We equip the works fire brigades of refineries and chemical plants, where crews can't approach a fire that may explode. We want a tracked firefighting and reconnaissance robot, driven by radio, that takes hoses in and reports what it finds.

1. Volume is 60 a year. Build cost should stay under 70,000 euros each.
2. It rides in our carrier's bay: at most 1,260 mm wide, 2,450 mm long and 1,400 mm high when stowed with the jet level. Mass is at most 880 kg.
3. It takes two DN80 fire hoses. With 10 bar at the couplings it throws at least 70 L/s of water or premixed foam, as a solid jet or a flat spread. The waterway is rated at 16 bar. Design for a jet reaction of 3,900 N.
4. The jet aims 50° to each side and from level to 75° up. It holds its aim without power, and can be aimed by hand.
5. It pulls 5,240 N of charged hose, reaches 1.5 m/s on level ground, climbs 40° slopes and 150 mm kerbs, and has 110 mm of ground clearance when standing.
6. It wades through 500 mm of water.
7. It runs for two hours on 48 V and charges in place. The battery comes out as one unit without stripping the machine.
8. All electrical equipment suits zone 1, group IIB, T4. Any enclosure that has to contain an explosion is designed for a reference pressure of 10 bar.
9. It sends back pictures from all round and from at least 1.8 m above the ground, with sound and gas readings.
10. It shields itself from radiant heat with its own fire water, and empties its waterway after use, because the bays are unheated.

The designer's answer:

I start with the jet, because it sets the largest loads. At 10 bar water leaves at √(2 × 1,000,000 / 1,000) = 44.7 m/s. A 50 mm nozzle then passes 88 L/s and pushes back with 88 × 44.7 = 3.9 kN, the brief's figure. That flow runs at 17.5 m/s in an 80 mm bore, so each velocity head costs 1.5 bar. If valves and bends take 2.6 bar in all, 10 bar at the couplings still gives 88 / √1.26 = 78 L/s. A 45 mm nozzle would give 70 only without losses.

**Keeping the recoil off the aiming drives**

The simplest turret is an elbow, a tilt swivel beside it and a second elbow into the barrel. With my bends and swivel, that puts the jet 65 + 155 + 106 = 326 mm off the pan axis, and 3.9 kN there is 1,270 N m. No small drive holds that. So I send the water out to the right, round a 180° return bend and back through the tilt swivel. The jet line now crosses both axes and the drives carry only weight and friction.

Both swivels are built from the same parts, which doubles the batch to 120 a year and serves the price. At 16 bar the water pushes the swivel apart with π × 45² × 1.6 = 10 kN. A crossed roller bearing takes that; a ball bearing below it steadies the spindle. A bronze wheel of 60 teeth runs on a single-start stainless worm with under 5° of lead, so it locks itself without a brake. The motor gives 6.5 × 60 × 0.435 ≈ 170 N m. I estimate up to 149 N m to raise the barrel, which is close and still to be tested. A handwheel on each worm covers a dead battery.

The bends are sand-cast in 304 stainless with 8 mm walls. Their radii of 65, 93 and 106 mm on an 80 mm bore are tight, and patterns suit this volume. Swivel housings and spindles are turned from hollow bar. Seats are finished after welding, since welding would pull them out of round.

Around the nozzle's tip, four windows draw air into the foam. Two cast aluminium leaves flatten the stream, and at 12° open their lips stand about 94 mm off the axis, well clear of the solid jet's 25 mm radius. One actuator moves the upper leaf with 2,000 N on about 61 mm; toothed sectors make the lower one follow.

**Hull, tracks and 1,260 mm**

Half the width is 625 mm: 398 to the hull's side, a 32 mm gap, a 150 mm belt, and 45 mm to the skirt's outer face. With 50 mm there the robot would fill the 1,260 mm before it is painted, so each side keeps 5 mm for paint and the weldments' scatter. Inside, the hull is 780 mm wide. Two 270 mm motors set across it with reducers 154 mm deep need 848 mm, so the motors lie lengthwise on right-angle reducers.

The belt's cords run on a 210 mm circle. The pull needs 5,240 / 2 × 0.105 = 275 N m a side. A 3 kW motor with a 20:1 reducer gives 180 N m rated and 450 N m peak, at 150 rpm or 1.65 m/s. Its brake holds 20 × 20 = 400 N m, so the two hold about 7.6 kN at the belts against the recoil. Each sprocket shaft has its own tapered roller bearings in a flanged housing, so belt tension stays out of the reducer.

Fixed road wheels would be cheaper, but at this speed each stone would hit the electronics and the turret. I hang six wheels a side on swing arms, with 43 mm of rise and 7 mm of droop. A fixed roller ahead of them gives the belt its rising front for kerbs. A 15 kN blow there, on a 59 mm lever and a 25 mm seat, is about 580 MPa. S355 would yield, so that axle is quenched and tempered 42CrMo4, which yields at 650 MPa or more in this thickness. The idler moves 40 mm aft to slacken the endless belt for fitting.

The hull's sides are 8 mm S355 and its belly 5 mm S235, laser-cut, folded and welded. An aluminium hull would be lighter, but the suspension pins couldn't be welded to it, and it softens near a fire. The price aim settles it for steel, at a cost in mass. The outer shell is mostly folded 2 mm sheet, which needs no moulds.

**Containing an explosion**

I first consider making the whole hull flameproof. The type test takes 1.5 times the reference pressure, 1.5 MPa, and 5 mm sheet spanning 780 mm would see 0.5 × 1.5 × (780 / 5)² = 18,000 MPa. So only the battery and the controls get flameproof boxes, and every device outside them has its own protection.

Even a small box needs help. A 15 mm aluminium lid spanning 570 mm would reach 0.31 × 1.5 × (570 / 15)² = 670 MPa, against a yield of 240. Twelve steel stays tie the battery's lid to its floor. One inner stay holds 147 × 120 × 1.5 = 26 kN, against 51 kN proof for its M12 bolt. The 8 mm wall, 134 mm high, sees 0.5 × 1.5 × (134 / 8)² = 210 MPa, against 355. The control box has the same construction with seven stays. Each lid closes metal to metal on a 26 mm flame path, with 32 M10 screws and the weather seal outside the path.

Four 50 Ah modules stand beside the rows of stays and give 48 × 200 = 9.6 kWh. The box goes in from below and its skid plate closes the floor. With the robot on 100 mm planks, the unit comes down on a low jack.

**Seeing over things, and staying cool**

A pole hinged at the deck would have to be 1,140 mm long for the 1.8 m view. Folded aft, it makes the robot about 2,870 mm long. A telescopic mast stays inside the outline. One stage would do with a column about 120 mm taller; I accept a second screw because two strokes of 435 mm lift the lens to 1,994 mm. The sections are aluminium extrusions on plastic slides, and a self-locking lead screw drives them. Two spiral cables run in a duct beside them. What runs down the mast gathers in a well at its foot and leaves by a hose through the transom. An open hose would let 500 mm of water stand 34 mm deep in that well and reach the hull by the cables' slot, which opens at 455 mm. So the hose ends in a check valve, and the slot is potted before the shell goes on, in soft silicone that can be cut out to change a lead. A groove in the foot drains the duct into the well.

Other cameras look forward, aft, to both sides and along the barrel. Mast and curtain standpipe stand behind the monitor's sweep. The standpipe feeds nine fan nozzles through a solenoid valve. The pipe above that valve would stay full, so the controller holds it open for five minutes when the driver ends a job; the valve is of a kind that opens without pressure.

The rest of the waterway empties through an automatic valve at the transom. Its bore reaches down to 314 mm, 1 mm under the header's floor; 8 mm higher it would leave 7 mm of water to freeze. The chamber of each inlet's check valve hangs 14 mm below the bore, so it has an automatic drain of its own. The inlets sit on swivelling nuts, which lets that drain be turned to the bottom. Cables leave the control box through potted barrier glands, and those for the turret have slack loops for pan and tilt.

**Building and servicing it**

The hull is welded and painted first. Drives, arms, wheels and belts follow, then the battery, pipework, control box and mast. The shell is lowered over them, and the barrel goes on last. The nose slides off after two screws, but the control box opens only with the shell off, and the monitor, standpipe, gas tester and mast head must come off before it. I accept that for an unbroken deck.

**Against the brief**

- Cost: not costed, so 70,000 euros isn't shown; the parts list has to be priced before release. Folded steel, twin swivels and the bought belt serve it.
- Width: met at 1,250 mm nominal, with 5 mm a side for paint and the weldments' scatter. Length is met at about 2,210 mm of 2,450 with the barrel level, and height at 1,266 mm of 1,400 over the antennas.
- Mass: missed. I estimate 968 kg, 10% over, mostly from the flameproof boxes and the 8 mm hull sides. The robot must lose 88 kg plus what larger motors add, without weakening the boxes. Where has to be worked out, and it costs grip.
- Flow: the two DN80 inlets for the hoses are there. 78 L/s by estimate, to be tested. So are foam and spread, and the 16 bar rating by a pressure test.
- Recoil: it tips with 3.9 × 0.938 = 3.7 kN m, so at 880 kg the centre of mass must lie about 425 mm ahead of the last road wheel. The wheels span 1,100 mm; where the centre lies has still to be worked out, with the cures to the mass. The belts also need a grip of 3.9 / 8.6 = 0.45. To be tested.
- Aim: range met, at 60° each way for the 50° asked, and 0 to 90° for 75°. The worms hold the aim without power, but whether they creep under a shaking jet is to be tested. So is hand aiming, because the handwheels must turn the gearmotors too.
- Pull: missed beyond a short haul. The motors give it only as a short overload, and at 880 kg it needs a grip of 5.24 / 8.6 = 0.61, to be tested. The rated torque sustains 2 × 180 / 0.105 = 3,400 N. Each motor must give 3 × 320 / 180 = 5.3 kW, enough for the slope too; their room and drivers have to be worked out.
- Speed: met, 1.65 m/s against 1.5.
- Slope: missed beyond short climbs. At 968 kg, 40° needs about 320 N m a side, over the rated torque but within the peak. Grip is to be tested, as is the kerb.
- Clearance: missed at the swing arms, which hang down to about 68 mm close beside the belts. Hull and skirts keep 126 mm standing; full bump leaves 83 mm. With axles at 95 mm only larger wheels would cure it, so I ask the buyer whether 110 mm under hull and skirts will do.
- Wading: to be tested. The hull's rim is at 515 mm, 15 mm above the water. Below it the mast's drain hose has its check valve, and the cable slot is potted.
- Two hours: allows an average of 4.8 kW, to be tested. Charging in place and removal as one unit are met.
- Explosion protection: calculated only; water and type tests are to come.
- View: height met, 1,994 mm. Pictures to all four sides, sound and gas readings are provided. That the pictures join up all round isn't shown; the cameras' lens angles have to be chosen for it.
- Heat shield: to be tested.
- Draining: to be tested. The header drains 1 mm under its floor and each inlet's check valve at its lowest point, and the controller opens the curtain valve after a job. The check valve in the mast's drain hose opens at 1 kPa, so about 100 mm of water stays above it. Whether frost there blocks or splits the valve is to be tested too.

**Still open**

The model that follows doesn't have the cures to mass, pull and slope yet.

- Release waits for those cures.
- It also waits for the priced parts list, the choice of the cameras' lens angles, the buyer's word on clearance, and the tests named above.

design.py (build123d, millimetres) builds the pieces and their assembly, and ends with product, the parts list, where each made piece names the folder of its shop programs. Its other words: bodies: what moves as one, the first standing still; joins: how the copies of a body hold; joints: a tree, each at 0 in the pose drawn; stops: copies that meet at the end of a range; loops: pins that close a linkage; couples: gears, screws, belts and cables; springs: their two ends; cables: drawn only; order: each copy with the way it comes from, and how far; show: about six seconds of the product at work; carries: the load of its use; yearly: how many are made in a year; spec: the ratings, loads, sizes and flows of such a product; drives: what moves each axis; tools: tool points with their payload. Part 1 of 5:

FILE: design.py
"""Tracked firefighting and reconnaissance robot. The nose points to -y, and +x is the robot's left."""

import functools
import math

from build123d import *


# Hull. Pairs are (y, z).
HULL_X, HULL_SIDE_T, BELLY_T = 398, 8, 5
HULL_IN = HULL_X - HULL_SIDE_T
NOSE_Y, TAIL_Y, BELLY_Z, HULL_Z = -850, 712, 130, 480
FLOOR_Z = BELLY_Z + BELLY_T
HULL_LINE = [(NOSE_Y, HULL_Z), (NOSE_Y, 291), (-715, BELLY_Z), (610, BELLY_Z), (TAIL_Y, 215), (TAIL_Y, HULL_Z)]
COAMING_Z, SHELL_SCREWS = 578, [(y, 560) for y in (-420, -230, 110, 300)]
TRAY_T, TRAY_H, TRAY_BOLT_H, PACKING_T = 6, 56, 38, 2
TRAY_X = HULL_IN - TRAY_T - PACKING_T
BRIDGE_Z, BRIDGE_W, SHELF_Z, SHELF_W = 520, 270, 444, 170
TOW_Z, PANEL_X, PANEL_Z, DRAIN_Y = 262, 300, 432, 400
WADING_Z, END_DECK, END_DECK_T, TOW_T = 515, 70, 4, 20
HATCH, HATCH_SHIFT, HATCH_LAND, HATCH_T, HATCH_FRAME_T = (329, 354), 22, 28, 6, 16
GASKET_T, GASKET_GAP = 2, 1.6
EDGE_BREAK = 0.5  # sanded on the outer panels' cut edges before folding and painting

# Running gear. Lengths along an axle count outward from the hull's side.
TRACK_OFF, TRACK_W, TRACK_T, CORD_DEPTH = 32, 150, 30, 10
TRACK_MID = TRACK_OFF + TRACK_W / 2
LUG_W, LUG_H, LUG_BASE, LUG_TIP = 36, 17, 28, 14
WHEEL_OFF, WHEEL_W, WHEEL_DISH = 40, 134, 12
ROAD_R, IDLER_R, ROLLER_R, SPROCKET_R, SPROCKET_TEETH = 65, 88, 42, 95, 10
ROAD_WHEELS = [(-595 + 220 * k, TRACK_T + ROAD_R) for k in range(6)]
IDLER, SPROCKET = (-799, 352), (625, 305)
ROLLERS = [(190, 438), (-405, 460), (-720, 173)]
BEARING_AT, HUB_BORE, CAP_H, CAP_PCR = (8, 100), 51.96, 16, 31
ARMS = list(zip(ROAD_WHEELS, (1, -1) * 3))  # pairs of a leading and a trailing arm
ARM_PIVOT, ARM_EYE, DAMPER_TOP = (80, 62), (-35, 75), (80, 228)  # from a leading wheel's centre
ARM_OFF, ARM_T, BOSS_OFF, BOSS_L, DAMPER_OFF, EYE_W = 12, 15, 8, 66, 58, 20
PIVOT_D, BUSH_D, ARM_BOSS_D, STUB_D, PAD_T = 30, 34, 44, 20, 12
PIVOT_END = BOSS_OFF + BOSS_L + 16
ARM_DROOP, ARM_BUMP = 5, 27  # 50 at the wheel
DAMPER_L, SPRING_SEAT, SPRING_D, SPRING_WIRE, SPRING_FREE = math.dist(ARM_EYE, DAMPER_TOP), 26, 56, 8, 149.5
SPRING_L = DAMPER_L - 2 * SPRING_SEAT
SLIDER_T, SLIDER_BACK, SLIDER_BOLTS, JACK_OFF, JACK_L = 20, 56, [(120, -51), (120, 51)], 18, 90
SLACKEN, TAKE_UP = 40, 15  # the idler's travel aft and forward
LUG_AT = SLIDER_BACK + SLACKEN
DRIVE_PCR, DRIVE_BEARINGS, HUB_OFF, HUB_L = 62, (-6, 36), 72, 70
MOTOR_IN, MOTOR_FACE, MOTOR_L, MOTOR_PCR = 87, 145, 270, 72.5
SKIRT_X, SKIRT_T, SKIRT_RIM = 625, 3, 15
SKIRT_LINE = [(500, 219), (582, 285, 60), (585, 376, 70), (240, 430, 300), (-460, 466, 300), (-806, 418, 55),
              (-812, 310, 60), (-655, 126, 60), (-285, 126, 60), (-222, 177)]
SKIRT_POSTS = [(-545, 385), (-265, 275), (175, 275), (340, 368)]
POST_W, POST_SCREW_X, SKIRT_LUG_T = 25, 596, 6

# Shell, by its inner faces.
SKIN, RAIL_T, PAN_T = 2, 3, 1.5
SHELL_X, FRONT_Y, REAR_Y, SILL_Z = HULL_X + PACKING_T, NOSE_Y + SKIN, TAIL_Y - SKIN, HULL_Z + 0.5
DECK_X, DECK_Z, EAVE_Z, DECK_END, TAIL_Z, TAIL_SILL = 307, 658, 597, 560, 577, 432
DECK_TOP = DECK_Z + SKIN
EAVE_END = DECK_END + (REAR_Y - DECK_END) * (DECK_Z - EAVE_Z) / (DECK_Z - TAIL_Z)
RAIL_X, RAIL_Y, RAIL_HALF, RAIL_SPLAY, RAIL_Z, RAIL_H = 558, -68, 393, 154, 598, 110
RAIL_PITCH, SIDE_CAMERA = 132, (-134, 615)
HOOD_END = RAIL_Y - RAIL_HALF - RAIL_SPLAY - RAIL_T
BROW, BREAK, CREST, CORNER_Z = (FRONT_Y, 614), (-831, 627), (HOOD_END, 706), 595
CHEEK_SEAM = [(HOOD_END, 585), (-594, 545), (-626, 497), (-626, SILL_Z)]
FLUTE_PITCH, FLUTE_W, FLUTE_FLOOR, FLUTE_TIP, FLUTE_Z = 147, 74, 50, -715, 590
GROOVE_W, GROOVE_DEEP = 44, 16
LONG_GROOVES, SHORT_GROOVES = (110, (-500, -410, -320)), (215, (-56, 34, 124))
RECESS_LOW, RECESS_HIGH, RECESS_Z, RECESS_Y = 238, 157, 570, -833
LAMP_X, LAMP_Z, SENSOR_X, SENSOR_Z = 295, 549, 113, 520
PLINTH_X, PLINTH_Y, PLINTH_Z, PLINTH_CORNER, PLINTH_FLARE = 144, (-215, 243), 698, 36, 15
PLINTH_GLANDS, RISER_HOLE, STANDPIPE_HOLE = [(-100, 95), (-100, 130), (-100, 165), (-65, 130)], 120, 36
ANTENNA, ANTENNA_TOP = (322, 535), 1266
CUP_DRAIN_D, CUP_DRAIN_Z = 8, 12.5
STOP_X, STOP_Z, DECK_BEAMS = 250, 530, (-455, -265, 290)
NOSE_PEG, NOSE_SCREW, NOSE_LUG_T = (-808, 498), (250, 686), 12

# Waterway.
PIPE_Z, PIPE_D, PIPE_WALL, PIPE_BEND = 375, 114.3, 3, 102  # DN100
HEADER_Y, HEADER, HEADER_WALL, HEADER_HALF, INLET_X = 570, 140, 10, 180, 105
FLANGE_R, FLANGE_PCR, FLANGE_T = 110, 90, 20  # EN 1092 DN100 PN16
PILOT_R, PILOT_L = 60, 19
INLET_BORE, SOCKET_SEAT, STANDPIPE_WALL, SUMP_Z, SUMP_BORE, SUMP_SEAT = 76, 22.2, 4, 321, 14, (24.2, 6)
G3, G34 = (87.9, 2.309), (26.4, 1.814)  # ISO 228 pipe threads
STANDPIPE, SOCKET_Z, PIPE_GRIP = (-28, 219), 468, 14  # its foot, behind the monitor's sweep
STANDPIPE_D, VALVE_Z, VALVE_H, SPRINKLER_Z = 26.9, 806, 70, 1034

# Monitor. A swivel's heights count from the foot of its housing.
PAN_Y, PAN_Z, TILT_Y, TILT_Z, ELEVATION = -60, 702, -245, 938, 30
WATER_R, ELBOW_R, ELBOW_WALL = 40, 48, 8
SWIVEL_R, HOUSING_H, SWIVEL_H, SOCKET_H, GRUB_Z, GRUBS, LID_PCR, LID_SCREWS = 71, 147, 155, 42, 22, 12, 66.7, 8
PORTS = [(-98, 47), (-82, 47), (-90, 62)]
LOWER_RACE, UPPER_RACE, WORM_Z, GEAR_W = 59, 122, 88, 18
WORM_LEAD, GEAR_TEETH, WORM_ROOT_R, WORM_TIP_R, WORM_Y = 6, 60, 9.6, 13.5, 70  # 4.6 degrees of lead
GEAR_R, GEAR_Z = GEAR_TEETH * WORM_LEAD / 2 / math.pi, WORM_Z - GEAR_W / 2
WORM_HALF, WORM_TAPER, WORM_ROOT_W, WORM_BORE, WORM_SEAT, GEAR_BACKLASH = 22, 8, 1.5, 29, (31.99, 9), 0.15
TIP_PLAY, CROWNING, FLANK_END, FLANK_SLOPE = 0.5, 0.5, WORM_TIP_R - 0.1, math.tan(math.radians(20))
FLAT_AT, FLAT_L, GEARMOTOR_PILOT, GEARMOTOR_PILOT_H, BELL_PILOT = 4.5, 28, 60, 2.8, 3
LID_SEAL_Z, LID_GROOVE_R, LID_GROOVE_W = 3.5, 55, 3.4
# Seats are (radius, from, to). The turning rings are pressed on; the standing ones slide in.
HOUSING_SEATS = [(62.51, UPPER_RACE, HOUSING_H), (57.51, LOWER_RACE, LOWER_RACE + 14), (45.12, SOCKET_H, LOWER_RACE - 1)]
SPINDLE_SEATS = [(50.01, UPPER_RACE + 0.5, UPPER_RACE + 13), (45.01, SOCKET_H + 1, LOWER_RACE + 13)]
CASE, CASE_HALF, CASE_PCR, BELL_H, GEARMOTOR_PCR, GEARMOTOR_L = 46, 72, 24, 40, 40.5, 238
HANDWHEEL_R, HANDWHEEL_AT, HANDWHEEL_LOBES, HANDWHEEL_RIM = 67, 77, 12, (13, 35)
NECK_BEND, OUTLET_BEND = 65, 106
CROSS_Z = PAN_Z + SWIVEL_H + NECK_BEND
RETURN_BEND = math.dist((PAN_Y, CROSS_Z), (TILT_Y, TILT_Z)) / 2
JOINT_T, JOINT_NECK, JOINT_PCR, JOINT_SCREWS, SPIGOT_COLLAR = 12, 14, 62, 12, 8
DOWEL_D, DOWEL_SLOT, DOWEL_PLAY = 8, 10, 0.03
JOINT_X = NECK_BEND + JOINT_NECK + JOINT_T
RETURN_X = OUTLET_BEND + SWIVEL_H + SPIGOT_COLLAR
CROSS_PIPE_L = RETURN_X - JOINT_X - JOINT_T - JOINT_NECK
# Barrel. Pairs are (along the jet from the tilt axis, above the jet).
NOZZLE_AT, CAGE_AT, TUBE_AT, MUZZLE_AT, TUBE_R, MUZZLE_R = 130, 218, 372, 712, 65, 51
WINDOW_AT, WINDOW_L, WINDOW_W, WINDOW_R = 92, 50, 72, 7
BAND_R, BAND_L, SPANNER_LUG_R, SPANNER_LUG_W = 59, 30, 68, 16
HINGE, LEVER, EAR_PIN, LEAF_OPEN, LEAF_SWING = (700, 84), (706, 147), (439, 96), 2.3, 12
LEAF_ROWS = [(716, 68, 67, 62), (742, 68, 64, 58), (800, 96, 55, 46), (870, 127, 41, 30), (1030, 198, 23, 15), (1100, 229, 19, 13)]
LEAF_WALL, LEAF_EDGE, LEAF_TIP, LEAF_TIP_R = 8, 2, 1090, 330
FIN_LINE = [(880, 35), (760, 94), (735, 160), (696, 160), (684, 84), (690, 70), (716, 66), (716, 56), (800, 50)]
FIN_X, FIN_T, EAR_X, EAR_T, SECTOR_T, SECTOR_MODULE, SECTOR_PAD = 19, 15.5, 12, 8, 8, 4, (22, 36)
ACTUATOR_ENTRY, ENTRY_DEEP = (-22, 40, 10), 16
PIN_GRIPS, PIN_OVER = {"Hinge pin": 70, "Ear pin": 40}, 0.3  # the cast fins keep 1.3 of end play on their pins

# Mast. Sections are half widths in x and y.
MAST, MAST_STROKE, MAST_LEAD = (-207, 392), 435, 4
COLUMN, MIDDLE, INNER, COLUMN_WALL, STAGE_WALL, DUCT_X, MAST_SLOT = (52, 50), (44, 42), (37, 35), 5, 4, -108, 34
MAST_Z, MAST_FOOT_T, COLUMN_TOP, HEAD_Z = 466, 16, 1076, 1124
SHOE_T, SHOE_PLUG, UPPER_SHOE, NUT_PCR, MAST_WIRE = 14, 20, 64, 25, (24, 22)
DUCT_WIRE, WIRE_WAY, LINER_H, LINER_LIP, SLIDE_PLAY = -72, 11, 24, 3, 0.35
COIL_X, COIL_R, COIL_TURNS, SWITCH_AT, STRIP_T, STRIP_SCREWS = -83, 14, 20, (-64, 35), 6, (540, 580)
MAST_BOLTS, MAST_SEAT = [(x, y) for x in (-124, 68) for y in (-40, 40)], (31.98, 9)
MAST_LIP, MAST_LIP_BORE, MAST_SPACER_T = 2, 26, 2
MAST_RACE = -MAST_LIP - MAST_SEAT[1]
HEAD_X, HEAD, HEAD_H, HEAD_WALL, HEAD_CORNER, LENS_R = -31, (116, 104), 36, 5, (36, 16), 33
LENS_Y, COVER_RIDGE, BASE_RIDGE = -HEAD[1] - 6, HEAD[1] + 2, 24 - HEAD[1]
HEAD_SCREWS = [(x, y) for x in (-66, 66) for y in (-86, 86)]
HEAD_GASKET_T, HEAD_GAP, SLEEVE_T, SPOT_D, SPOT_DEEP = 1, 0.8, 2, 11, 1.5
PLUG_SCREWS = [(-20, -20), (20, -20), (-20, 20)]
TESTER_Z, TESTER_OFF, TESTER_SCREWS, TESTER_WIRE, MAST_GAP = 742, 18, [(-17, -30), (-17, 30)], 16, 7
WELL_TOP, WELL_DRAIN, SKIN_DRAIN, COLLAR_H = 692, (39, 37), (-200, 250), 20

# Enclosures: half width, half length and height inside.
BOX_T, RIM_W, RIM_T, LID_T, FOOT_T, FOOT_X, BEARER_T = 8, 32, 11.6, 15, 6, 335, 12
BOX_BEND, LID_SPACES = 12, 8
FLAME_PATH, RIM_PROUD, LID_SCREW_AT, FACE_STOCK, RIM_STOCK, STAY_D = 26, 3, 15, 1, 0.4, 32  # IEC 60079-1, group IIB
BATTERY, BATTERY_Y, GLAND_PLATE_T = (285, 288, 134), -130, 12
CONTROL, CONTROL_Y, CONTROL_FEET, CONTROL_BEAM_Z = (278, 193, 110), -532, 95, 322
BATTERY_PORTS, CONTROL_GLANDS, GLAND_Z, BREATHER = [120, 170, 220, 70], [-245 + 35 * k for k in range(15)], 70, (-235, -160)
GLANDS = {  # thread, flats, number of cables and their diameter
    "Motor gland": (25, 30, 1, 18), "Resistor gland": (20, 24, 1, 14), "Twin gland": (20, 24, 2, 6), "Box gland": (20, 24, 4, 4),
    "Lead gland": (16, 22, 1, 6), "Deck gland": (16, 22, 2, 4), "Actuator gland": (16, 22, 1, 4),
}
GLAND_ROW = [f"{kind} gland" for kind in "Motor Twin Box Resistor Box Twin Twin Box Twin Motor Resistor Motor Box Twin Motor".split()]
CELL_MODULE, BOARD, BOARD_AT = (112, 496, 120), (170, 110, 1.6), (0, -115)
SPINE_W, CELL_PLATE_T, CELL_PAD_T, CELL_PACKING_T, CLAMP_T, CLAMP_SCREWS = STAY_D + 2, 10, 4, 8, 6, (-120, 120)
SPINES, REAR_STAY = [k * (CELL_MODULE[0] + 1 + SPINE_W) for k in (-1, 0, 1)], (0, 132)
STAYS = {
    "Battery": [(x, y) for x in SPINES for y in (-180, -60, 60, 175)],
    "Control": [(s * x, y) for x, y in ((80, -5), (180, 1), (106, -90)) for s in (-1, 1)] + [REAR_STAY],
}
MANAGER, MANAGER_AT, FUSE, CHARGE_FUSE_AT = (220, 52, 60), (-65, 248), (40, 30, 28), (-228, 248)
RESISTOR, RESISTOR_AT, WELD_NUT_H = (240, 80, 50), (154, -566), 6.8
BOARD_HOLES = [(x, y) for x in (-80, 16, 80) for y in (-28, 28)]
BOARD_PLUGS = {
    **{name: (-69 + 18 * k, 47) for k, name in enumerate(("24V", "mast", "pan", "tilt", "duckbill"))},
    **{name: (24 + 12 * k, 47) for k, name in enumerate(("spray", "contactor", "right brake", "left brake", "stop"))},
    **{name: (-72 + 18 * k, -47) for k, name in enumerate(("12V", "video", "lamps", "mast ends", "range", "can", "battery", "gas", "radio"))},
}
UNITS = {  # size, and places on the mounting plate
    "Servo driver": ((150, 100, 52), [(-178, 70), (178, 70)]),
    "Contactor": ((52, 56, 62), [(-42, 75)]),
    "Main fuse": ((52, 30, 32), [(42, 95)]),
    "Attitude sensor": ((44, 36, 22), [(42, 45)]),
    "Branch fuse": (FUSE, [(0, -15)]),
    "Converter 24V": ((130, 70, 40), [(189, -53)]),
    "Converter 12V": ((130, 70, 40), [(-189, -53)]),
    "Data radio": ((110, 40, 24), [(192, -112)]),
    "Safety barrier": ((110, 36, 70), [(178, -155)]),
    "Camera barrier": ((110, 40, 70), [(-192, -112)]),
    "Video transmitter": ((120, 34, 80), [(-178, -155)]),
}

# Standard parts.
PITCH = {3: 0.5, 4: 0.7, 5: 0.8, 6: 1, 8: 1.25, 10: 1.5, 12: 1.75, 16: 2, 20: 2.5}
FLATS = {4: 7, 5: 8, 6: 10, 8: 13, 10: 16, 12: 18, 16: 24, 20: 30}
CAP_HEAD = {3: (5.5, 2.5), 4: (7, 3), 5: (8.5, 4), 6: (10, 5), 8: (13, 6), 10: (16, 8), 12: (18, 10)}
BUTTON_HEAD = {4: (7.6, 2.2), 6: (10.5, 3.3), 8: (14, 4.4)}
HEX_HEAD = {10: 6.4, 12: 7.5, 16: 10, 20: 12.5}
LID_SCREW, STAY_BOLT, LID_SCREW_CLASS = ("Cap screw", 10, 25), ("Hex bolt", 12, 35), "A2-80"

S235, S355, DC01, CRMO = "mild steel S235", "structural steel S355", "steel DC01", "alloy steel 42CrMo4"
EX_D, EX_I, EX_M, EX_BARRIER = "Ex db IIB T4 Gb", "Ex ib IIB T4 Gb", "Ex mb IIB T4 Gb", "[Ex ib Gb] IIB"  # IEC 60079-1, -11 and -18
STAINLESS, BRONZE, ACETAL = "stainless steel 304", "phosphor bronze", "acetal (POM)"
ALU, ALU_SHEET, ALU_PROFILE, ALU_CAST = "aluminium 6061-T6", "aluminium 5052-H32", "aluminium 6063-T6", "aluminium A356"
ORANGE, RED, YELLOW, WHITE = "#e8480f paint", "#c01e28 paint", "#e2a412 paint", "#f4f4f4 paint"
CHARCOAL, BLACK, GREY = "#343436 paint", "#161618 paint", "#77787b paint"
ZINC, BRIGHT, ANODISED = "zinc steel", "stainless steel", "black anodised"
LEFT, RIGHT, AFT, FORE, UP, DOWN = (1, 0, 0), (-1, 0, 0), (0, 1, 0), (0, -1, 0), (0, 0, 1), (0, 0, -1)
SIDES = (1, -1)
CUT = Mode.SUBTRACT


# ---------------------------------------------------------------- The parts list

PIECES, SHAPES, MACHINING, FEATURES = {}, {}, {}, []


def enter(name, entry, make):
    """Enters a piece in the parts list, and its machined features under MACHINING."""
    @functools.cache
    def shape():
        FEATURES.clear()
        part = make()
        part.label, MACHINING[name] = name, list(FEATURES)
        if threads := [f["thread"] for f in FEATURES if "thread" in f and ("bought" in entry or f["kind"] == "thread")]:
            entry["threads"] = threads
        return part
    PIECES[name], SHAPES[name] = entry, shape
    return shape


def title(make):
    return make.__name__.removeprefix("make_").replace("_", " ").capitalize()


def made(material, finish):
    return lambda make: enter(title(make), {"folder": make.__name__.removeprefix("make_"), "material": material, "finish": finish}, make)


def bought(what, finish=None, grams=None, **more):
    entry = {"bought": what, "finish": finish, "grams": grams, **more}
    return lambda make: enter(title(make), {k: v for k, v in entry.items() if v}, make)


# ---------------------------------------------------------------- Sketches and features

def at_x(x):
    return Plane.YZ.offset(x)


def at_y(y):
    """Sketch coordinates (x, z); an extrusion runs forward, toward -y."""
    return Plane.XZ.offset(-y)


def at_z(z):
    return Plane.XY.offset(z)


def aim(point, way):
    """A place whose z points that way."""
    across = Vector(UP).cross(Vector(way))
    return Plane(point, x_dir=across if across.length > 1e-6 else LEFT, z_dir=way).location


def polar(r, degrees):
    return r * math.cos(math.radians(degrees)), r * math.sin(math.radians(degrees))


def circle_of(count, r, z, start=0):
    return [(*polar(r, start + 360 * k / count), z) for k in range(count)]


def level(points, z):
    return [(x, y, z) for x, y in points]


def both(points):
    """Half an outline and its mirror image in x."""
    return [*points, *[(-p[0], *p[1:]) for p in reversed(points)]]


def facet(corners):
    """A flat face through corners (x, y, z), each with a radius if it is rounded."""
    points, runs = [Vector(*c[:3]) for c in corners], []
    for k, (p, corner) in enumerate(zip(points, corners)):
        if len(corner) < 4:
            runs.append([p])
            continue
        a, b = (points[k - 1] - p).normalized(), (points[(k + 1) % len(points)] - p).normalized()
        half, r = math.acos(a.dot(b)) / 2, corner[3]
        runs.append([p + a * (r / math.tan(half)), p + (a + b).normalized() * (r / math.sin(half) - r), p + b * (r / math.tan(half))])
    edges = []
    for run, following in zip(runs, runs[1:] + runs[:1]):
        edges += [Edge.make_three_point_arc(*run)] if len(run) > 1 else []
        edges.append(Edge.make_line(run[-1], following[0]))
    return Face(Wire(edges))


def outline(points, plane=Plane.XY):
    """A sketch through corners (u, v) or (u, v, radius)."""
    return facet([(*plane.from_local_coords(p[:2]), *p[2:]) for p in points])


def oblong(x, y, r=0, at=(0, 0)):
    """The corners of a rectangle, by its half sizes."""
    return [(at[0] + i * x, at[1] + j * y, *([r] if r else [])) for i, j in ((1, -1), (1, 1), (-1, 1), (-1, -1))]


def hexagon(flats):
    return [polar(flats / math.sqrt(3), 60 * k) for k in range(6)]


def pad(points, height, plane=Plane.XY, mode=Mode.ADD):
    extrude(outline(points, plane), height, dir=plane.z_dir, mode=mode)


def boss(d, height, start=(0, 0, 0), way=UP, mode=Mode.ADD):
    add(Solid.make_cylinder(d / 2, height, Plane(aim(start, way))), mode=mode)


def pierce(d, depth, way, points):
    """Round openings that are cut with the outline."""
    add([Solid.make_cylinder(d / 2, depth, Plane(aim(p, way))) for p in points], mode=CUT)


def turn(*corners):
    """Revolves a half section about z. Corners are (r, z) or (r, z, chamfer)."""
    profile = []
    for k, (r, z, *chamfer) in enumerate(corners):
        for other in (corners[k - 1], corners[(k + 1) % len(corners)]) if chamfer else ():
            share = chamfer[0] / math.dist((r, z), other[:2])
            profile.append((r + (other[0] - r) * share, z + (other[1] - z) * share))
        profile += [] if chamfer else [(r, z)]
    FEATURES.append({"kind": "turn", "profile": profile})
    revolve(outline(profile, Plane.XZ), Axis.Z)


def sleeve(bore, d, height, z=0, chamfer=0):
    edge = [chamfer] if chamfer else []
    turn((bore / 2, z, *edge), (d / 2, z, *edge), (d / 2, z + height, *edge), (bore / 2, z + height, *edge))


def thread(d, pitch, start, end, male=True):
    FEATURES.append({"kind": "thread", "thread": {"male": male, "d": d, "pitch": pitch, "from": [0, 0, start], "to": [0, 0, end]}})


def threaded(d, pitch, shoulder, tip, male=True):
    """The corners of a turned thread, from its relief at the shoulder to its chamfered tip."""
    relief = shoulder + math.copysign(math.ceil(1.6 * pitch), tip - shoulder)
    root = d / 2 - round(0.75 * pitch, 1) if male else d / 2 + 0.3
    thread(d, pitch, relief, tip, male)
    return [(root, shoulder), (root, relief), (d / 2, relief), (d / 2, tip, round(0.7 * pitch, 1))]


def groove(r, root, start, end):
    return [(r, start), (root, start), (root, end), (r, end)]


def machined(kind, **sizes):
    """Notes a feature that is machined into the blank as it now stands."""
    FEATURES.append({"kind": kind, "blank": BuildPart._get_context().part, **sizes})


def drill(d, depth, way, points, blind=False, tap=None, ream=False, sink=0):
    """Drilled holes; way None aims them at the z axis. tap is the pitch of a thread of diameter d."""
    core = d - tap if tap else d
    bottom = depth + 3 * tap if tap and blind else depth
    section = [(0, 0), *([(sink / 2, 0), (d / 2, (sink - d) / 2)] if sink else [(d / 2, 0)]), (d / 2, depth)]
    section += [(core / 2, depth), (core / 2, bottom)] if bottom > depth else []
    bit, bits = Solid.revolve(outline([*section, (0, bottom + 0.3 * core * blind)], Plane.XZ), 360, Axis.Z), []
    for p in map(Vector, points):
        along = Vector(way or (-p.X, -p.Y, 0)).normalized()
        cut = {"thread": {"male": False, "d": d, "pitch": tap, "from": list(p), "to": list(p + along * depth)}} if tap else {}
        machined("hole", at=p, along=along, d=d, depth=depth, bottom=bottom, blind=blind, ream=ream, sink=sink, **cut)
        bits.append(aim(p, along) * bit)
    add(bits, mode=CUT)


def tap(m, depth, way, points, blind=False):
    drill(m, depth, way, points, blind, tap=PITCH[m])


def spot_face(d, depth, way, points):
    """Flat seats for screw heads, milled into a cast skin."""
    machined("spot face")
    pierce(d, depth, way, points)


def keyseat(width, length, floor, z):
    """A round-ended seat on the +x side of a shaft, for a DIN 6885 key."""
    machined("keyseat", width=width, length=length, floor=floor, z=z)
    with BuildSketch(at_x(floor), mode=Mode.PRIVATE) as seat:
        with Locations((0, z)):
            SlotOverall(length, width, rotation=90)
    extrude(seat.sketch, width, dir=LEFT, mode=CUT)


def fold(facets, t, r, side, relief=0):
    """Sheet metal from the corners of its flat panels. The metal lies on that side of the first panel; each later
    one is bent, at inner radius r, from the first that shares an edge with it. Other shared edges are open seams."""
    panels, corners = [facet(f) for f in facets], [[Vector(*c[:3]) for c in f] for f in facets]
    whole, bends = list(panels), []
    normals = [panels[0].normal_at() * math.copysign(1, panels[0].normal_at().dot(Vector(side)))]

    def inward(k, a, b):
        way = whole[k].normal_at().cross(b - a).normalized()
        return way if whole[k].is_inside((a + b) / 2 + way * 0.2, 0.01) else -way

    def trim(k, a, b, width):
        more, way = (b - a).normalized() * 3 * width, inward(k, a, b) * width
        panels[k] = max(panels[k].cut(facet([tuple(p) for p in (a - more - way, b + more - way, b + more + way, a - more + way)])).faces(), key=lambda f: f.area)

    for k in range(1, len(facets)):
        shared = [(j, ends) for j in range(k) if len(ends := [p for p in corners[k] if any(p == q for q in corners[j])]) == 2]
        for j, (a, b) in shared[1:]:
            trim(j, a, b, 0.3)
            trim(k, a, b, 0.3)
        j, (a, b) = shared[0]
        u, v, n = inward(j, a, b), inward(k, a, b), normals[j]
        angle, outer = math.acos(-u.dot(v)), v.dot(n) > 0
        setback = (r + t * outer) * math.tan(angle / 2)
        normals.append(n * math.cos(angle) + u * v.dot(n))
        trim(j, a, b, setback)
        trim(k, a, b, setback)
        bends.append((j, k, a + u * setback, a + v * setback, v.cross(u).normalized(), n, r + t if outer else -r, angle))
    solids = [Solid.extrude(p, n * t) for p, n in zip(panels, normals)]
    for j, k, start, end, along, n, centre, angle in bends:
        spans = [[(Vector(p) - o).dot(along) for p in panels[i].vertices() if (Vector(p) - o).cross(along).length < 1e-4] for i, o in ((j, start), (k, end))]
        a, b = start + along * (max(map(min, spans)) + relief), start + along * (min(map(max, spans)) - relief)
        solids.append(Solid.revolve(facet([tuple(p) for p in (a, b, b + n * t, a + n * t)]), math.degrees(angle), Axis(start + n * centre, along)))
    add(solids[0].fuse(*solids[1:], tol=1e-4))


def strip(line, half):
    """Panels of one width through a line of (y, z)."""
    return [both([(half, *a), (half, *b)]) for a, b in zip(line, line[1:])]


def gear(teeth, pitch_r, module, backlash, start=0):
    """A sketch of 20 degree involute teeth, the first at the angle start."""
    base, root, tip = pitch_r * math.cos(math.radians(20)), pitch_r - 1.25 * module, pitch_r + module

    def flank(r):
        roll = [math.acos(min(base / x, 1)) for x in (pitch_r, r)]
        return math.degrees(math.pi / 2 / teeth - backlash / 2 / pitch_r + math.tan(roll[0]) - roll[0] - math.tan(roll[1]) + roll[1])

    edges = []
    for mid in (start + 360 * k / teeth for k in range(teeth)):
        rise, fall = ([polar(r, mid + way * flank(r)) for r in (root, pitch_r, tip)[::-way]] for way in (-1, 1))
        edges += [Edge.make_three_point_arc(*rise), Edge.make_line(rise[-1], fall[0]), Edge.make_three_point_arc(*fall),
                  Edge.make_line(fall[-1], polar(root, mid + 360 / teeth - flank(root)))]
    return Face(Wire(edges))


# ---------------------------------------------------------------- Standard parts

def screw(kind, m, length):
    """Enters a standard screw and gives its name."""
    def make():
        with BuildPart() as p:
            turn((0, -length), (m / 2, -length, min(0.12 * m, 0.6)), (m / 2, 0), (0, 0))
            if kind == "Cap screw":
                turn((0, 0), (CAP_HEAD[m][0] / 2, 0), (CAP_HEAD[m][0] / 2, m, m / 10), (0, m))
                pad(hexagon(CAP_HEAD[m][1]), m, at_z(0.45 * m), CUT)
            elif kind == "Button screw":
                d, h = BUTTON_HEAD[m]
                revolve(outline([(0, 0), (d / 2, 0), (d / 2, 0.15 * h), (0.42 * d, 0.65 * h, m / 2), (0.2 * d, h), (0, h)], Plane.XZ), Axis.Z)
                pad(hexagon(0.62 * m), h, at_z(0.4 * h), CUT)
            elif kind == "Hex bolt":
                pad(hexagon(FLATS[m]), HEX_HEAD[m])
            else:
                if kind == "Countersunk screw":
                    turn((0, -0.62 * m), (m / 2, -0.62 * m), (1.12 * m, 0), (0, 0))
                pad(hexagon(m / 2), -m / 2, mode=CUT)
        return p.part
    standard = {"Cap screw": "ISO4762", "Button screw": "ISO7380", "Hex bolt": "ISO4017", "Set screw": "ISO4026", "Countersunk screw": "ISO10642"}[kind]
    name = f"{kind} M{m}x{length}"
    if name not in PIECES:
        grade = f" {LID_SCREW_CLASS}" if (kind, m, length) in (LID_SCREW, STAY_BOLT) else ""
        enter(name, {"bought": f"{standard} M{m}x{length}{grade}", "finish": BRIGHT, "material": STAINLESS}, make)
    return name


def nut(m, height, collar=0):
    with BuildPart() as p:
        pad(hexagon(FLATS[m]), height)
        revolve(outline([(0, 0), (FLATS[m] / 2, 0), (FLATS[m] / 2 + 0.62 * height, height / 2), (FLATS[m] / 2, height), (0, height)], Plane.XZ), Axis.Z, mode=Mode.INTERSECT)
        if collar:
            turn((0, height), (0.47 * FLATS[m], height), (0.4 * FLATS[m], height + collar), (0, height + collar))
        boss(m, height + collar, mode=CUT)
    return p.part


def ring(bore, d, height):
    with BuildPart() as p:
        sleeve(bore, d, height, chamfer=0.3)
    return p.part


def circlip(bore, d, height, gap=10):
    with BuildPart() as p:
        sleeve(bore, d, height)
        pad(oblong(d / 2, gap / 2, at=(-d / 2, 0)), height, mode=CUT)
    return p.part


def o_ring(bore, cord):
    with BuildPart() as p:
        Torus((bore + cord) / 2, cord / 2)
    return p.part


def key(width, height, length):
    with BuildPart() as p:
        with BuildSketch(Plane.YZ):
            SlotOverall(length, width, rotation=90)
        extrude(amount=height)
    return p.part


def standard(name, what, shape, *sizes, **more):
    enter(name, {"bought": what, **more}, lambda: shape(*sizes))


def race(bore, split, d, width, outer):
    """A ring of a bearing."""
    sides = groove(split / 2 + 0.05 * outer, split / 2 - 1 + 0.05 * outer, width / 3 + 0.03 * outer, 2 * width / 3 - 0.03 * outer)
    seat = (d if outer else bore) / 2
    with BuildPart() as p:
        turn((seat, 0, 0.3), (sides[0][0], 0, 0.3), *sides, (sides[0][0], width, 0.3), (seat, width, 0.3))
    return p.part


def bearing(name, what, bore, d, width, grams):
    split = round(bore + 0.32 * (d - bore), 1)
    for part, share in (("inner", 0.4), ("outer", 0.6)):
        standard(f"{name} {part}", what, race, bore, split, d, width, part == "outer", grams=grams * share, finish="steel")


bearing("Wheel bearing", "sealed ball bearing 6205-2RS C3, 25 x 52 x 15", 25, 52, 15, 130)
bearing("Mast bearing", "sealed stainless ball bearing 6002-2RS, 15 x 32 x 9", 15, 32, 9, 30)
bearing("Worm bearing", "sealed angular contact ball bearing 7002 B, 15 x 32 x 9", 15, 32, 9, 30)
bearing("Sprocket bearing", "tapered roller bearing 32010, 50 x 80 x 20", 50, 80, 20, 370)
bearing("Lower swivel bearing", "sealed stainless ball bearing 61818, 90 x 115 x 13", 90, 115, 13, 280)
bearing("Upper swivel bearing", "crossed roller bearing SX011820, 100 x 125 x 13", 100, 125, 13, 400)
standard("Thrust washer", "ISO7089 M20", ring, 21, 37, 3)
standard("Washer M12", "ISO7089 M12", ring, 13, 24, 2.5)
standard("Sealing washer", "bonded sealing washer M12, 12.7 x 18 x 1.5", ring, 12.7, 18, 1.5, finish=ZINC, grams=1)
standard("Nut M8", "ISO4032 M8", nut, 8, WELD_NUT_H)
standard("Flange dowel", "ISO2338 8x20", Solid.make_cylinder, 4, 20)
standard("Thin nut M20", "ISO4035 M20", nut, 20, 10)
standard("Panel nut", "ISO4035 M16x1.5", nut, 16, 8)
standard("Nut M16", "ISO4032 M16", nut, 16, 14.8)
standard("Locknut M10", "ISO7040 M10", nut, 10, 8.4, 3)
standard("Locknut M8", "ISO7040 M8", nut, 8, 6.8, 2.4)
standard("Spindle seal", "ORING 86x2.5", o_ring, 86, 2.5, material="rubber EPDM")
standard("Spigot seal", "ORING 96x2.5", o_ring, 96, 2.5, material="rubber EPDM")
standard("Face seal", "ORING 104x2.5", o_ring, 104, 2.5, material="rubber EPDM")
standard("Lid seal", "ORING 105x2.5", o_ring, 105, 2.5, material="rubber NBR")
standard("Hull seal", "ORING 142x2.5", o_ring, 142, 2.5, material="rubber NBR")
standard("Flange seal", "ORING 116x2.5", o_ring, 116, 2.5, material="rubber EPDM")
standard("Shaft seal", "double-lip shaft seal DIN 3760 60 x 80 x 8", ring, 60, 80, 8, finish="black rubber", material="rubber NBR", grams=30)
standard("Hub seal", "double-lip shaft seal DIN 3760 32 x 52 x 7", ring, 32, 52, 7, finish="black rubber", material="rubber NBR", grams=15)
standard("Circlip", "circlip DIN 471 95 x 3", circlip, 91.5, 104, 3, finish="steel", material="spring steel", grams=45, flexible=True)
standard("Mast circlip", "circlip DIN 471 15 x 1", circlip, 14.3, 18.7, 1, 2, finish="steel", material="spring steel", grams=1, flexible=True)
standard("Sprocket key", "parallel key DIN 6885 A 14 x 9 x 56", key, 14, 9, 56, finish="steel", grams=52)
standard("Reducer key", "parallel key DIN 6885 A 12 x 8 x 70", key, 12, 8, 70, finish="steel", grams=50)
standard("Gear key", "parallel key DIN 6885-3 A 8 x 5 x 32", key, 8, 5, 32, finish="steel", grams=10)


# ---------------------------------------------------------------- Hull

def beside(point, shift):
    return point[0] + shift[0], point[1] + shift[1]


def on_arm(arm, shift):
    """A point of a wheel's suspension; a trailing arm mirrors a leading one."""
    centre, way = arm
    return beside(centre, (way * shift[0], shift[1]))


def tray_bolts(y, z, width):
    return [(y + s * (width / 2 - 36), z + TRAY_BOLT_H) for s in SIDES]


TRAY_BOLTS = tray_bolts(PAN_Y, BRIDGE_Z, BRIDGE_W), tray_bolts(MAST[1], SHELF_Z, SHELF_W)


def hull_side(side):
    t = HULL_SIDE_T
    with BuildPart() as p:
        pad([HULL_LINE[0], *[(*c, 11) for c in HULL_LINE[1:-1]], HULL_LINE[-1],
             (TAIL_Y - 12, HULL_Z, 4), (TAIL_Y - 12, WADING_Z, 8), (511, WADING_Z, 20), (460, COAMING_Z, 20), (-460, COAMING_Z, 20),
             (-511, WADING_Z, 20), (NOSE_Y + 12, WADING_Z, 8), (NOSE_Y + 12, HULL_Z, 4)], t)
        pierce(STUB_D + 0.4, t, UP, level([on_arm(a, DAMPER_TOP) for a in ARMS] + ROLLERS[:2], 0))
        pierce(PIVOT_D + 0.4, t, UP, level([on_arm(a, ARM_PIVOT) for a in ARMS] + ROLLERS[2:], 0))
        pierce(100.4, t, UP, level([SPROCKET], 0))
        pierce(13.5, t, UP, level([beside(IDLER, b) for b in SLIDER_BOLTS], 0))
        drill(13, t, DOWN, level([beside(SPROCKET, c) for c in circle_of(6, DRIVE_PCR, 0)], t))
        tap(8, t, DOWN, level([*SHELL_SCREWS, NOSE_PEG], t))
        drill(11, t, (0, 0, -side), level(TRAY_BOLTS[0] + TRAY_BOLTS[1], t * (side > 0)), sink=22.6)
    return p.part


@made(S355, CHARCOAL)
def make_left_side():
    return hull_side(1)


@made(S355, CHARCOAL)
def make_right_side():
    return hull_side(-1)


def round_hatch(out):
    """An outline that far outside the battery's way through the floor, about the battery's middle."""
    return oblong(HATCH[0] + out, HATCH[1] + out, 8, (0, HATCH_SHIFT))


def border(x, y, count):
    """Points round a rectangle, that many spaces to a side."""
    steps = [2 * k / count - 1 for k in range(count + 1)]
    return [(x * u, y * v) for u in steps for v in steps if 1 in (abs(u), abs(v))]


HATCH_SCREWS = [(x, y + HATCH_SHIFT) for x, y in border(*[half + HATCH_LAND / 2 for half in HATCH], 6)]


@made(S235, CHARCOAL)
def make_hatch_frame():
    with BuildPart() as p:
        pad(round_hatch(1.5 * HATCH_LAND), HATCH_FRAME_T)
        pad(round_hatch(0), HATCH_FRAME_T, mode=CUT)
        tap(6, 10, UP, level(HATCH_SCREWS, 0), blind=True)
    return p.part


@made(S355, GREY)
def make_battery_flange():
    """The skid plate under the battery, plug-welded to the box's floor: the two bear the robot's whole weight on a stone."""
    with BuildPart() as p:
        pad(round_hatch(HATCH_LAND), HATCH_T)
        pierce(20, HATCH_T, UP, [(x, y, 0) for x in (-225, -135, -45, 45, 135, 225) for y in (-200, -100, 0, 100, 200)])
        drill(6.6, HATCH_T, UP, level(HATCH_SCREWS, 0), sink=13.6)
    return p.part


@made("rubber EPDM", "black rubber")
def make_hatch_gasket():
    with BuildPart() as p:
        pad(round_hatch(HATCH_LAND), GASKET_T)
        pad(round_hatch(0), GASKET_T, mode=CUT)
        pierce(6.6, GASKET_T, UP, level(HATCH_SCREWS, 0))
    return p.part


@made(S235, CHARCOAL)
def make_end_deck():
    """It stiffens an end of the hull, and carries the hull's rim above the wading depth of 500."""
    with BuildPart() as p:
        fold(strip([(0, 0), (END_DECK, 0), (END_DECK, WADING_Z - HULL_Z)], HULL_IN), END_DECK_T, END_DECK_T, DOWN)
    return p.part


@made(S235, CHARCOAL)
def make_belly():
    nose, chin, floor, heel, transom = strip(HULL_LINE, HULL_IN)
    with BuildPart() as p:
        fold([floor, chin, nose, heel, transom], BELLY_T, 6, UP)
        pierce(89, BELLY_T, FORE, [(s * INLET_X, TAIL_Y, PIPE_Z) for s in SIDES])
        pierce(29, BELLY_T, FORE, [(0, TAIL_Y, SUMP_Z)])
        pierce(30.5, BELLY_T, FORE, [(s * PANEL_X, TAIL_Y, PANEL_Z) for s in SIDES])
        pierce(21, BELLY_T, FORE, [(0, TAIL_Y, TOW_Z)])
        pad(round_hatch(HATCH_LAND + 1), BELLY_T, Plane((0, BATTERY_Y, BELLY_Z)), CUT)
        drill(16, BELLY_T, UP, [(0, DRAIN_Y, BELLY_Z)], tap=1.5)
        tap(10, BELLY_T, FORE, [(SKIN_DRAIN[0], TAIL_Y, SKIN_DRAIN[1])])
    return p.part


def pan(x, y, height):
    """The floor and four walls of an open box."""
    floor = oblong(x, y)
    return [level(floor, 0), *[[(*a, 0), (*b, 0), (*b, height), (*a, height)] for a, b in zip(floor, floor[1:] + floor[:1])]]


def cross_tray(width):
    """A tray that is bolted between the hull's sides. Its floor's upper face is z = 0."""
    fold(pan(TRAY_X, width / 2 - TRAY_T, TRAY_H - TRAY_T), TRAY_T, 8, DOWN)
    pierce(11.5, 2 * HULL_IN, LEFT, [(-HULL_IN, *b) for b in tray_bolts(0, -TRAY_T, width)])


@made(STAINLESS, BRIGHT)
def make_tray_shim():
    """It drops over a tray's screw, in the thickness that the welded hull leaves."""
    with BuildPart() as p:
        pad(both([(15, 20, 2), (15, -16, 2), (5.5, -16, 1), (5.5, 5.5, 5)]), PACKING_T)
    return p.part


@made("rubber EPDM", "black rubber")
def make_shell_packing():
    """It takes up the room between coaming and shell, and seals it."""
    (front, z), (rear, _) = SHELL_SCREWS[0], SHELL_SCREWS[-1]
    with BuildPart() as p:
        pad(oblong((rear - front) / 2 + 20, 15, 3, ((rear + front) / 2, z)), PACKING_T + 0.5)
        pierce(9, PACKING_T + 0.5, UP, level(SHELL_SCREWS, 0))
    return p.part


@made(S355, CHARCOAL)
def make_monitor_bridge():
    with BuildPart() as p:
        cross_tray(BRIDGE_W)
        pierce(2 * PILOT_R + 4, TRAY_T, DOWN, [(0, 0, 0)])
        pierce(18, TRAY_T, DOWN, circle_of(8, FLANGE_PCR, 0, 22.5))
        pierce(130, TRAY_T, DOWN, [(s * 250, 0, 0) for s in SIDES])
    return p.part


@made(S235, CHARCOAL)
def make_mast_shelf():
    with BuildPart() as p:
        cross_tray(SHELF_W)
        pad(oblong(49, 47, 8, (MAST[0], 0)), -TRAY_T, mode=CUT)
        pierce(94, TRAY_T, DOWN, [(x, 0, 0) for x in (40, 220)])
        pierce(9, TRAY_T, DOWN, [(MAST[0] + x, y, 0) for x, y in MAST_BOLTS])
    return p.part


@made(S235, CHARCOAL)
def make_control_bearer():
    with BuildPart() as p:
        pad(oblong(HULL_IN, 20), BEARER_T)
        tap(10, BEARER_T, DOWN, [(s * FOOT_X, 0, BEARER_T) for s in SIDES])
    return p.part


@made(S355, CHARCOAL)
def make_tow_plate():
    with BuildPart() as p:
        pad(oblong(170, 32, 6), TOW_T)
        tap(20, TOW_T, UP, [(0, 0, 0)])
    return p.part


@bought("towing eye bolt DIN 580 M20", ZINC, 450)
def make_towing_eye():
    with BuildPart() as p:
        turn((0, -30), (10, -30, 1), (10, 0), (20, 0), (20, 8), (12, 14), (0, 14))
        thread(20, 2.5, 0, -30)
        with Locations((0, 0, 37)):
            Torus(28, 8, rotation=(90, 0, 0))
    return p.part


@bought("flush one-way drain valve M16x1.5, opens outward", BRIGHT, 7)
def make_drain_valve():
    with BuildPart() as p:
        turn((0, -6), (8, -6, 1), (8, 0), (0, 0))
        thread(16, 1.5, 0, -6)
        pad(hexagon(8), -4, mode=CUT)
    return p.part


# ---------------------------------------------------------------- Suspension and wheels

def stub(plate, collar_r, collar, seat_d, seat, m, pitch, tip, foot=(), d=STUB_D):
    """A stub that is welded into a plate, round its collar and at its spigot's end. It has a seat and a thread for its nut."""
    turn((0, -plate + 1), (d / 2, -plate + 1, 0.5), (d / 2, 0), *(foot or [(collar_r, 0)]), (collar_r, collar, 0.5), (seat_d / 2, collar),
         (seat_d / 2, seat, 0.4), *threaded(m, pitch, seat, tip), (0, tip))


def axle(plate, start, foot=(), d=STUB_D):
    """A wheel's axle, on a plate whose face lies at start."""
    wheel = WHEEL_OFF - start
    with BuildPart() as p:
        stub(plate, 16, wheel + BEARING_AT[0], 24.99, wheel + BEARING_AT[1] + 12, 20, 1, wheel + BEARING_AT[1] + 28, foot, d)
    return p.part


def eye_pin(plate, start):
    eye = DAMPER_OFF - EYE_W / 2 - start
    with BuildPart() as p:
        stub(plate, 12.5, eye - 0.2, 13.95, eye + EYE_W + 0.2, 10, 1.5, eye + EYE_W + 15)
    return p.part


@made(CRMO, BLACK)
def make_wheel_axle():
    return axle(ARM_T, ARM_OFF + ARM_T)


@made(S355, CHARCOAL)
def make_roller_axle():
    return axle(HULL_SIDE_T, 0)

@made(CRMO, CHARCOAL)
def make_approach_axle():
    """The low front roller meets kerbs unsprung: a blow of 15 kN is 580 MPa at the seat."""
    return axle(HULL_SIDE_T + PAD_T, 0, [(21, 0), (21, WHEEL_OFF - 14), (16, WHEEL_OFF - 2)], PIVOT_D)


@made(CRMO, BLACK)
def make_idler_axle():
    """In reverse the track pulls on it with 7.3 kN, which is 280 MPa at the seat."""
    return axle(SLIDER_T, SLIDER_T, [(24, 0), (24, 8), (16, 18)])


@made(S355, CHARCOAL)
def make_damper_stud():
    return eye_pin(HULL_SIDE_T, 0)


@made(S355, BLACK)
def make_damper_pin():
    return eye_pin(ARM_T, ARM_OFF + ARM_T)


@made(CRMO, CHARCOAL)
def make_pivot_pin():
    """The robot's whole weight on one wheel is 360 MPa at the shoulder. Grease reaches the middle of the bush through it."""
    middle = BOSS_OFF + BOSS_L / 2
    with BuildPart() as p:
        stub(HULL_SIDE_T + PAD_T, ARM_BOSS_D / 2, BOSS_OFF - 3.1, PIVOT_D - 0.05, BOSS_OFF + BOSS_L + 0.6, 20, 1, PIVOT_END, d=PIVOT_D)
        tap(6, 7, DOWN, [(0, 0, PIVOT_END)], blind=True)
        drill(5, PIVOT_END - middle + 2, DOWN, [(0, 0, PIVOT_END)], blind=True)
        drill(3, PIVOT_D / 2, None, [(PIVOT_D / 2, 0, middle)])
    return p.part


@bought("grease nipple DIN 71412 A M6", ZINC, 3)
def make_grease_nipple():
    with BuildPart() as p:
        turn((0, -5), (3, -5, 0.5), (3, 3), (2, 4), (3.2, 6), (2, 8), (0, 8))
        thread(6, 1, 0, -5)
        pad(hexagon(7), 3)
    return p.part


@made(S355, CHARCOAL)
def make_pivot_pad():
    """It doubles the hull's side round a pair of pivot pins, and is welded to the floor as well."""
    pins = [beside(on_arm(a, ARM_PIVOT), (-ROAD_WHEELS[0][0], 0)) for a in ARMS[:2]]
    (front, z), (rear, _) = pins
    with BuildPart() as p:
        pad([(front - 45, FLOOR_Z), (rear + 45, FLOOR_Z), (rear + 25, z + 45, 12), (front - 25, z + 45, 12)], PAD_T)
        pierce(PIVOT_D + 0.4, PAD_T, UP, level(pins, 0))
    return p.part


@made(S355, CHARCOAL)
def make_approach_pad():
    """It doubles the hull's side round the low front roller's axle, and is welded to the chin as well."""
    high, low = map(Vector, HULL_LINE[1:3])
    chin = Plane(low, x_dir=low - high, z_dir=UP)
    with BuildPart() as p:
        pad([(-100, BELLY_T), (-7, BELLY_T), (36, 55, 4), (0, 80, 12), (-70, 70, 12)], PAD_T, chin)
        pierce(PIVOT_D + 0.4, PAD_T, UP, level(ROLLERS[2:], 0))
    return p.part


@made(S355, BLACK)
def make_swing_arm():
    with BuildPart() as p:
        pad([(-10, -40, 24), (108.5, 47, 28), (108.5, 91, 28), (-72, 99, 20)], ARM_T)
        pierce(STUB_D + 0.4, ARM_T, UP, level([(0, 0), ARM_EYE], 0))
        pierce(ARM_BOSS_D + 0.4, ARM_T, UP, level([ARM_PIVOT], 0))
    return p.part


@made(S355, BLACK)
def make_arm_boss():
    with BuildPart() as p:
        sleeve(BUSH_D, ARM_BOSS_D, BOSS_L, chamfer=0.5)
    return p.part


@made(BRONZE, "bronze")
def make_arm_bush():
    bore, r, collar = PIVOT_D / 2 + 0.05, BUSH_D / 2 + 0.035, ARM_BOSS_D / 2 - 1
    with BuildPart() as p:
        turn((bore, -3, 0.5), (collar, -3), (collar, 0), (r, 0), (r, BOSS_L + 0.3, 0.5), (bore, BOSS_L + 0.3, 0.3))
    return p.part


def damper_stroke(angle):
    """How far the damper is pushed in when its arm has risen by that angle."""
    eye = Vector(ARM_PIVOT) + (Vector(ARM_EYE) - Vector(ARM_PIVOT)).rotate(Axis.Z, -angle)
    return DAMPER_L - (Vector(DAMPER_TOP) - eye).length


DAMPER, DAMPER_END, DAMPER_BORE = "hydraulic coil-over damper 200 x 60 with bump stop", 110, 104


@bought(DAMPER, BLACK, 520)
def make_damper_body():
    with BuildPart() as p:
        turn((0, -8), (9, -8), (9, -18), (18, -18, 1), (18, -DAMPER_END), (6.05, -DAMPER_END), (6.05, -DAMPER_BORE), (14, -DAMPER_BORE), (14, -30), (0, -30))
        thread(36, 1.5, -18, -45)
        boss(26, EYE_W, (-EYE_W / 2, 0, 0), LEFT)
        pierce(14, EYE_W, LEFT, [(-EYE_W / 2, 0, 0)])
    return p.part


@bought(DAMPER, BLACK, 260)
def make_damper_rod():
    stop, piston = DAMPER_L - DAMPER_END - damper_stroke(ARM_BUMP), DAMPER_L - DAMPER_BORE - damper_stroke(-ARM_DROOP)
    with BuildPart() as p:
        turn((0, 8), (9, 8), (9, SPRING_SEAT - 5), (SPRING_D / 2, SPRING_SEAT - 5), (SPRING_D / 2, SPRING_SEAT), (18, SPRING_SEAT), (18, stop), (6, stop),
             (6, piston), (13.95, piston), (13.95, piston + 10), (0, piston + 10))
        boss(26, EYE_W, (-EYE_W / 2, 0, 0), LEFT)
        pierce(14, EYE_W, LEFT, [(-EYE_W / 2, 0, 0)])
    return p.part


@made("spring steel", ORANGE)
def make_suspension_spring():
    with BuildPart() as p:
        sleeve(SPRING_D - 2 * SPRING_WIRE, SPRING_D, SPRING_L)
    return p.part


def wheel(r, dish_r):
    """A twin wheel: the groove between its treads guides the track's lugs. Its bearings stay tight up to 85 C."""
    floor, inner, outer, seat = WHEEL_W - WHEEL_DISH, BEARING_AT[0] + 15, BEARING_AT[1], HUB_BORE / 2
    with BuildPart() as p:
        turn((seat, 0, 1), (r, 0, 2), *groove(r, r - LUG_H - 2, (WHEEL_W - LUG_W) / 2 - 3, (WHEEL_W + LUG_W) / 2 + 3),
             (r, WHEEL_W, 1.5), (dish_r, WHEEL_W, 1), (dish_r, floor), (seat, floor, 1), (seat, outer), (22, outer), (22, outer - 2),
             (17.5, outer - 2), (17.5, inner + 2), (22, inner + 2), (22, inner), (seat, inner))
        tap(4, 11, DOWN, circle_of(3, CAP_PCR, floor, 90), blind=True)
    return p.part


@made(ALU, GREY)
def make_road_wheel():
    return wheel(ROAD_R, ROAD_R - 10)


@made(ALU, GREY)
def make_idler():
    return wheel(IDLER_R, IDLER_R - 12)


@made(ALU, GREY)
def make_roller():
    return wheel(ROLLER_R, ROLLER_R - 4.5)


@made(ALU, GREY)
def make_hub_cap():
    with BuildPart() as p:
        turn((22, -6.8), (25.8, -6.8, 0.5), (25.8, 0), (36.5, 0), (36.5, CAP_H, 1), (0, CAP_H), (0, CAP_H - 4), (22, CAP_H - 4))
        drill(4.5, CAP_H, DOWN, circle_of(3, CAP_PCR, CAP_H, 90))
    return p.part


@made(S355, "steel")
def make_bearing_spacer():
    with BuildPart() as p:
        sleeve(25.4, 32, BEARING_AT[1] - BEARING_AT[0] - 15, chamfer=0.4)
    return p.part


@made(S355, BLACK)
def make_tension_slider():
    """A fork astride the tension lug. Its bolts lie behind the idler's rim, where a socket reaches them with the track on."""
    end = SLIDER_BOLTS[0][0] + 50
    with BuildPart() as p:
        pad([(y, z, r) for z, y, r in both([(34, -30, 8), (75, 50, 20), (75, end, 8), (32, end, 4), (32, SLIDER_BACK, 4)])], SLIDER_T)
        with BuildSketch():
            Circle(STUB_D / 2 + 0.2)
            with Locations(*[beside(b, ((TAKE_UP - SLACKEN) / 2, 0)) for b in SLIDER_BOLTS]):
                SlotCenterToCenter(SLACKEN + TAKE_UP, 14.5)
        extrude(amount=SLIDER_T, mode=CUT)
    return p.part


@made(S355, CHARCOAL)
def make_slider_pad():
    with BuildPart() as p:
        pad(oblong(18, SLIDER_BOLTS[1][1] + 18, 6, (SLIDER_BOLTS[0][0], 0)), 15)
        tap(12, 15, UP, level(SLIDER_BOLTS, 0))
    return p.part


@made(S355, CHARCOAL)
def make_tension_lug():
    with BuildPart() as p:
        pad(oblong(JACK_OFF, 25), 20)
        tap(20, 20, DOWN, [(0, 0, 20)])
    return p.part


# ---------------------------------------------------------------- Tracks and their drives

TRACK_WHEELS = [(SPROCKET, SPROCKET_R), (ROLLERS[0], ROLLER_R), (ROLLERS[1], ROLLER_R), (IDLER, IDLER_R),
                (ROLLERS[2], ROLLER_R), (ROAD_WHEELS[0], ROAD_R), (ROAD_WHEELS[-1], ROAD_R)]


def track_line(depth):
    """The taut line round the wheels, that far outside their treads. It starts where the track meets the sprocket."""
    pairs = list(zip(TRACK_WHEELS, TRACK_WHEELS[1:] + TRACK_WHEELS[:1]))
    leaves = [math.degrees(math.atan2(b[1] - a[1], b[0] - a[0]) - math.acos((ra - rb) / math.dist(a, b))) for (a, ra), (b, rb) in pairs]
    edges = []
    for k, ((a, ra), (b, rb)) in enumerate(pairs):
        wrap = (leaves[k] - leaves[k - 1]) % 360
        arc = [beside(a, polar(ra + depth, leaves[k] - wrap * share)) for share in (1, 0.5, 0)]
        edges += [Edge.make_three_point_arc(*arc), Edge.make_line(arc[-1], beside(b, polar(rb + depth, leaves[k])))]
    return Wire(edges), leaves[-1]


@bought("endless rubber track, a flame-retardant toothed belt 150 x 66 pitch x 56 with steel cords and cross bars", "#232325 rubber", 45000, material="rubber")
def make_track():
    cord = track_line(CORD_DEPTH)[0]
    count = round(cord.length * SPROCKET_TEETH / (2 * math.pi * (SPROCKET_R + CORD_DEPTH)))
    lug = both([(LUG_BASE / 2, CORD_DEPTH - 2), (LUG_BASE / 2, CORD_DEPTH), (LUG_TIP / 2, CORD_DEPTH + LUG_H)])
    with BuildPart() as p:
        extrude(Face(track_line(TRACK_T)[0], [track_line(0)[0]]), TRACK_W / 2, both=True)
        extrude([outline(lug, Plane(cord @ (k / count), x_dir=cord % (k / count), z_dir=UP)) for k in range(count)], LUG_W / 2, both=True)
    return p.part


@made(S355, GREY)
def make_sprocket():
    root = SPROCKET_R - LUG_H - 1
    mouth = LUG_BASE / 2 + 7  # room for a lug to roll in and out
    gap = [(root, -LUG_TIP / 2 - 1, 3), (SPROCKET_R + 1, -mouth), (SPROCKET_R + 1, mouth), (root, LUG_TIP / 2 + 1, 3)]
    with BuildPart() as p:
        boss(2 * SPROCKET_R, 20)
        extrude([outline(gap, Plane.XY.rotated((0, 0, 360 * k / SPROCKET_TEETH))) for k in range(SPROCKET_TEETH)], 20, dir=UP, mode=CUT)
        pierce(80.4, 20, UP, [(0, 0, 0)])
    return p.part


@made(S355, GREY)
def make_sprocket_disc():
    with BuildPart() as p:
        boss(2 * SPROCKET_R, 10)
        for a in range(0, 360, 60):
            pad([(*polar(r, a + b), 6) for r, b in ((54, -18), (85, -22), (85, 0), (85, 22), (54, 18))], 10, mode=CUT)
        pierce(80.4, 10, UP, [(0, 0, 0)])
    return p.part


def keyway(width, reach, length):
    machined("keyway", width=width, reach=reach, length=length)
    pad([(0, -width / 2), (reach, -width / 2), (reach, width / 2), (0, width / 2)], length, mode=CUT)


@made(S355, GREY)
def make_sprocket_hub():
    with BuildPart() as p:
        sleeve(50, 80, HUB_L, chamfer=1)
        keyway(14, 28.8, HUB_L)
    return p.part


@made(CRMO, "blackened steel")
def make_sprocket_shaft():
    end, collar = HUB_OFF + HUB_L - 1, DRIVE_BEARINGS[1] + 20
    with BuildPart() as p:
        turn((0, -110), (19.99, -110, 1), (19.99, -20), (25.01, -20, 1), (25.01, collar), (30, collar, 1), (30, HUB_OFF, 1),
             (24.97, HUB_OFF), (24.97, end, 1), (0, end))
        thread(50, 1.5, -4, -20)
        keyseat(14, 56, 19.5, HUB_OFF + HUB_L / 2)
        keyseat(12, 70, 15, -66)
        tap(16, 30, DOWN, [(0, 0, end)], blind=True)
    return p.part


@made(S355, ZINC)
def make_sprocket_washer():
    with BuildPart() as p:
        boss(70, 8)
        pierce(17, 8, UP, [(0, 0, 0)])
    return p.part
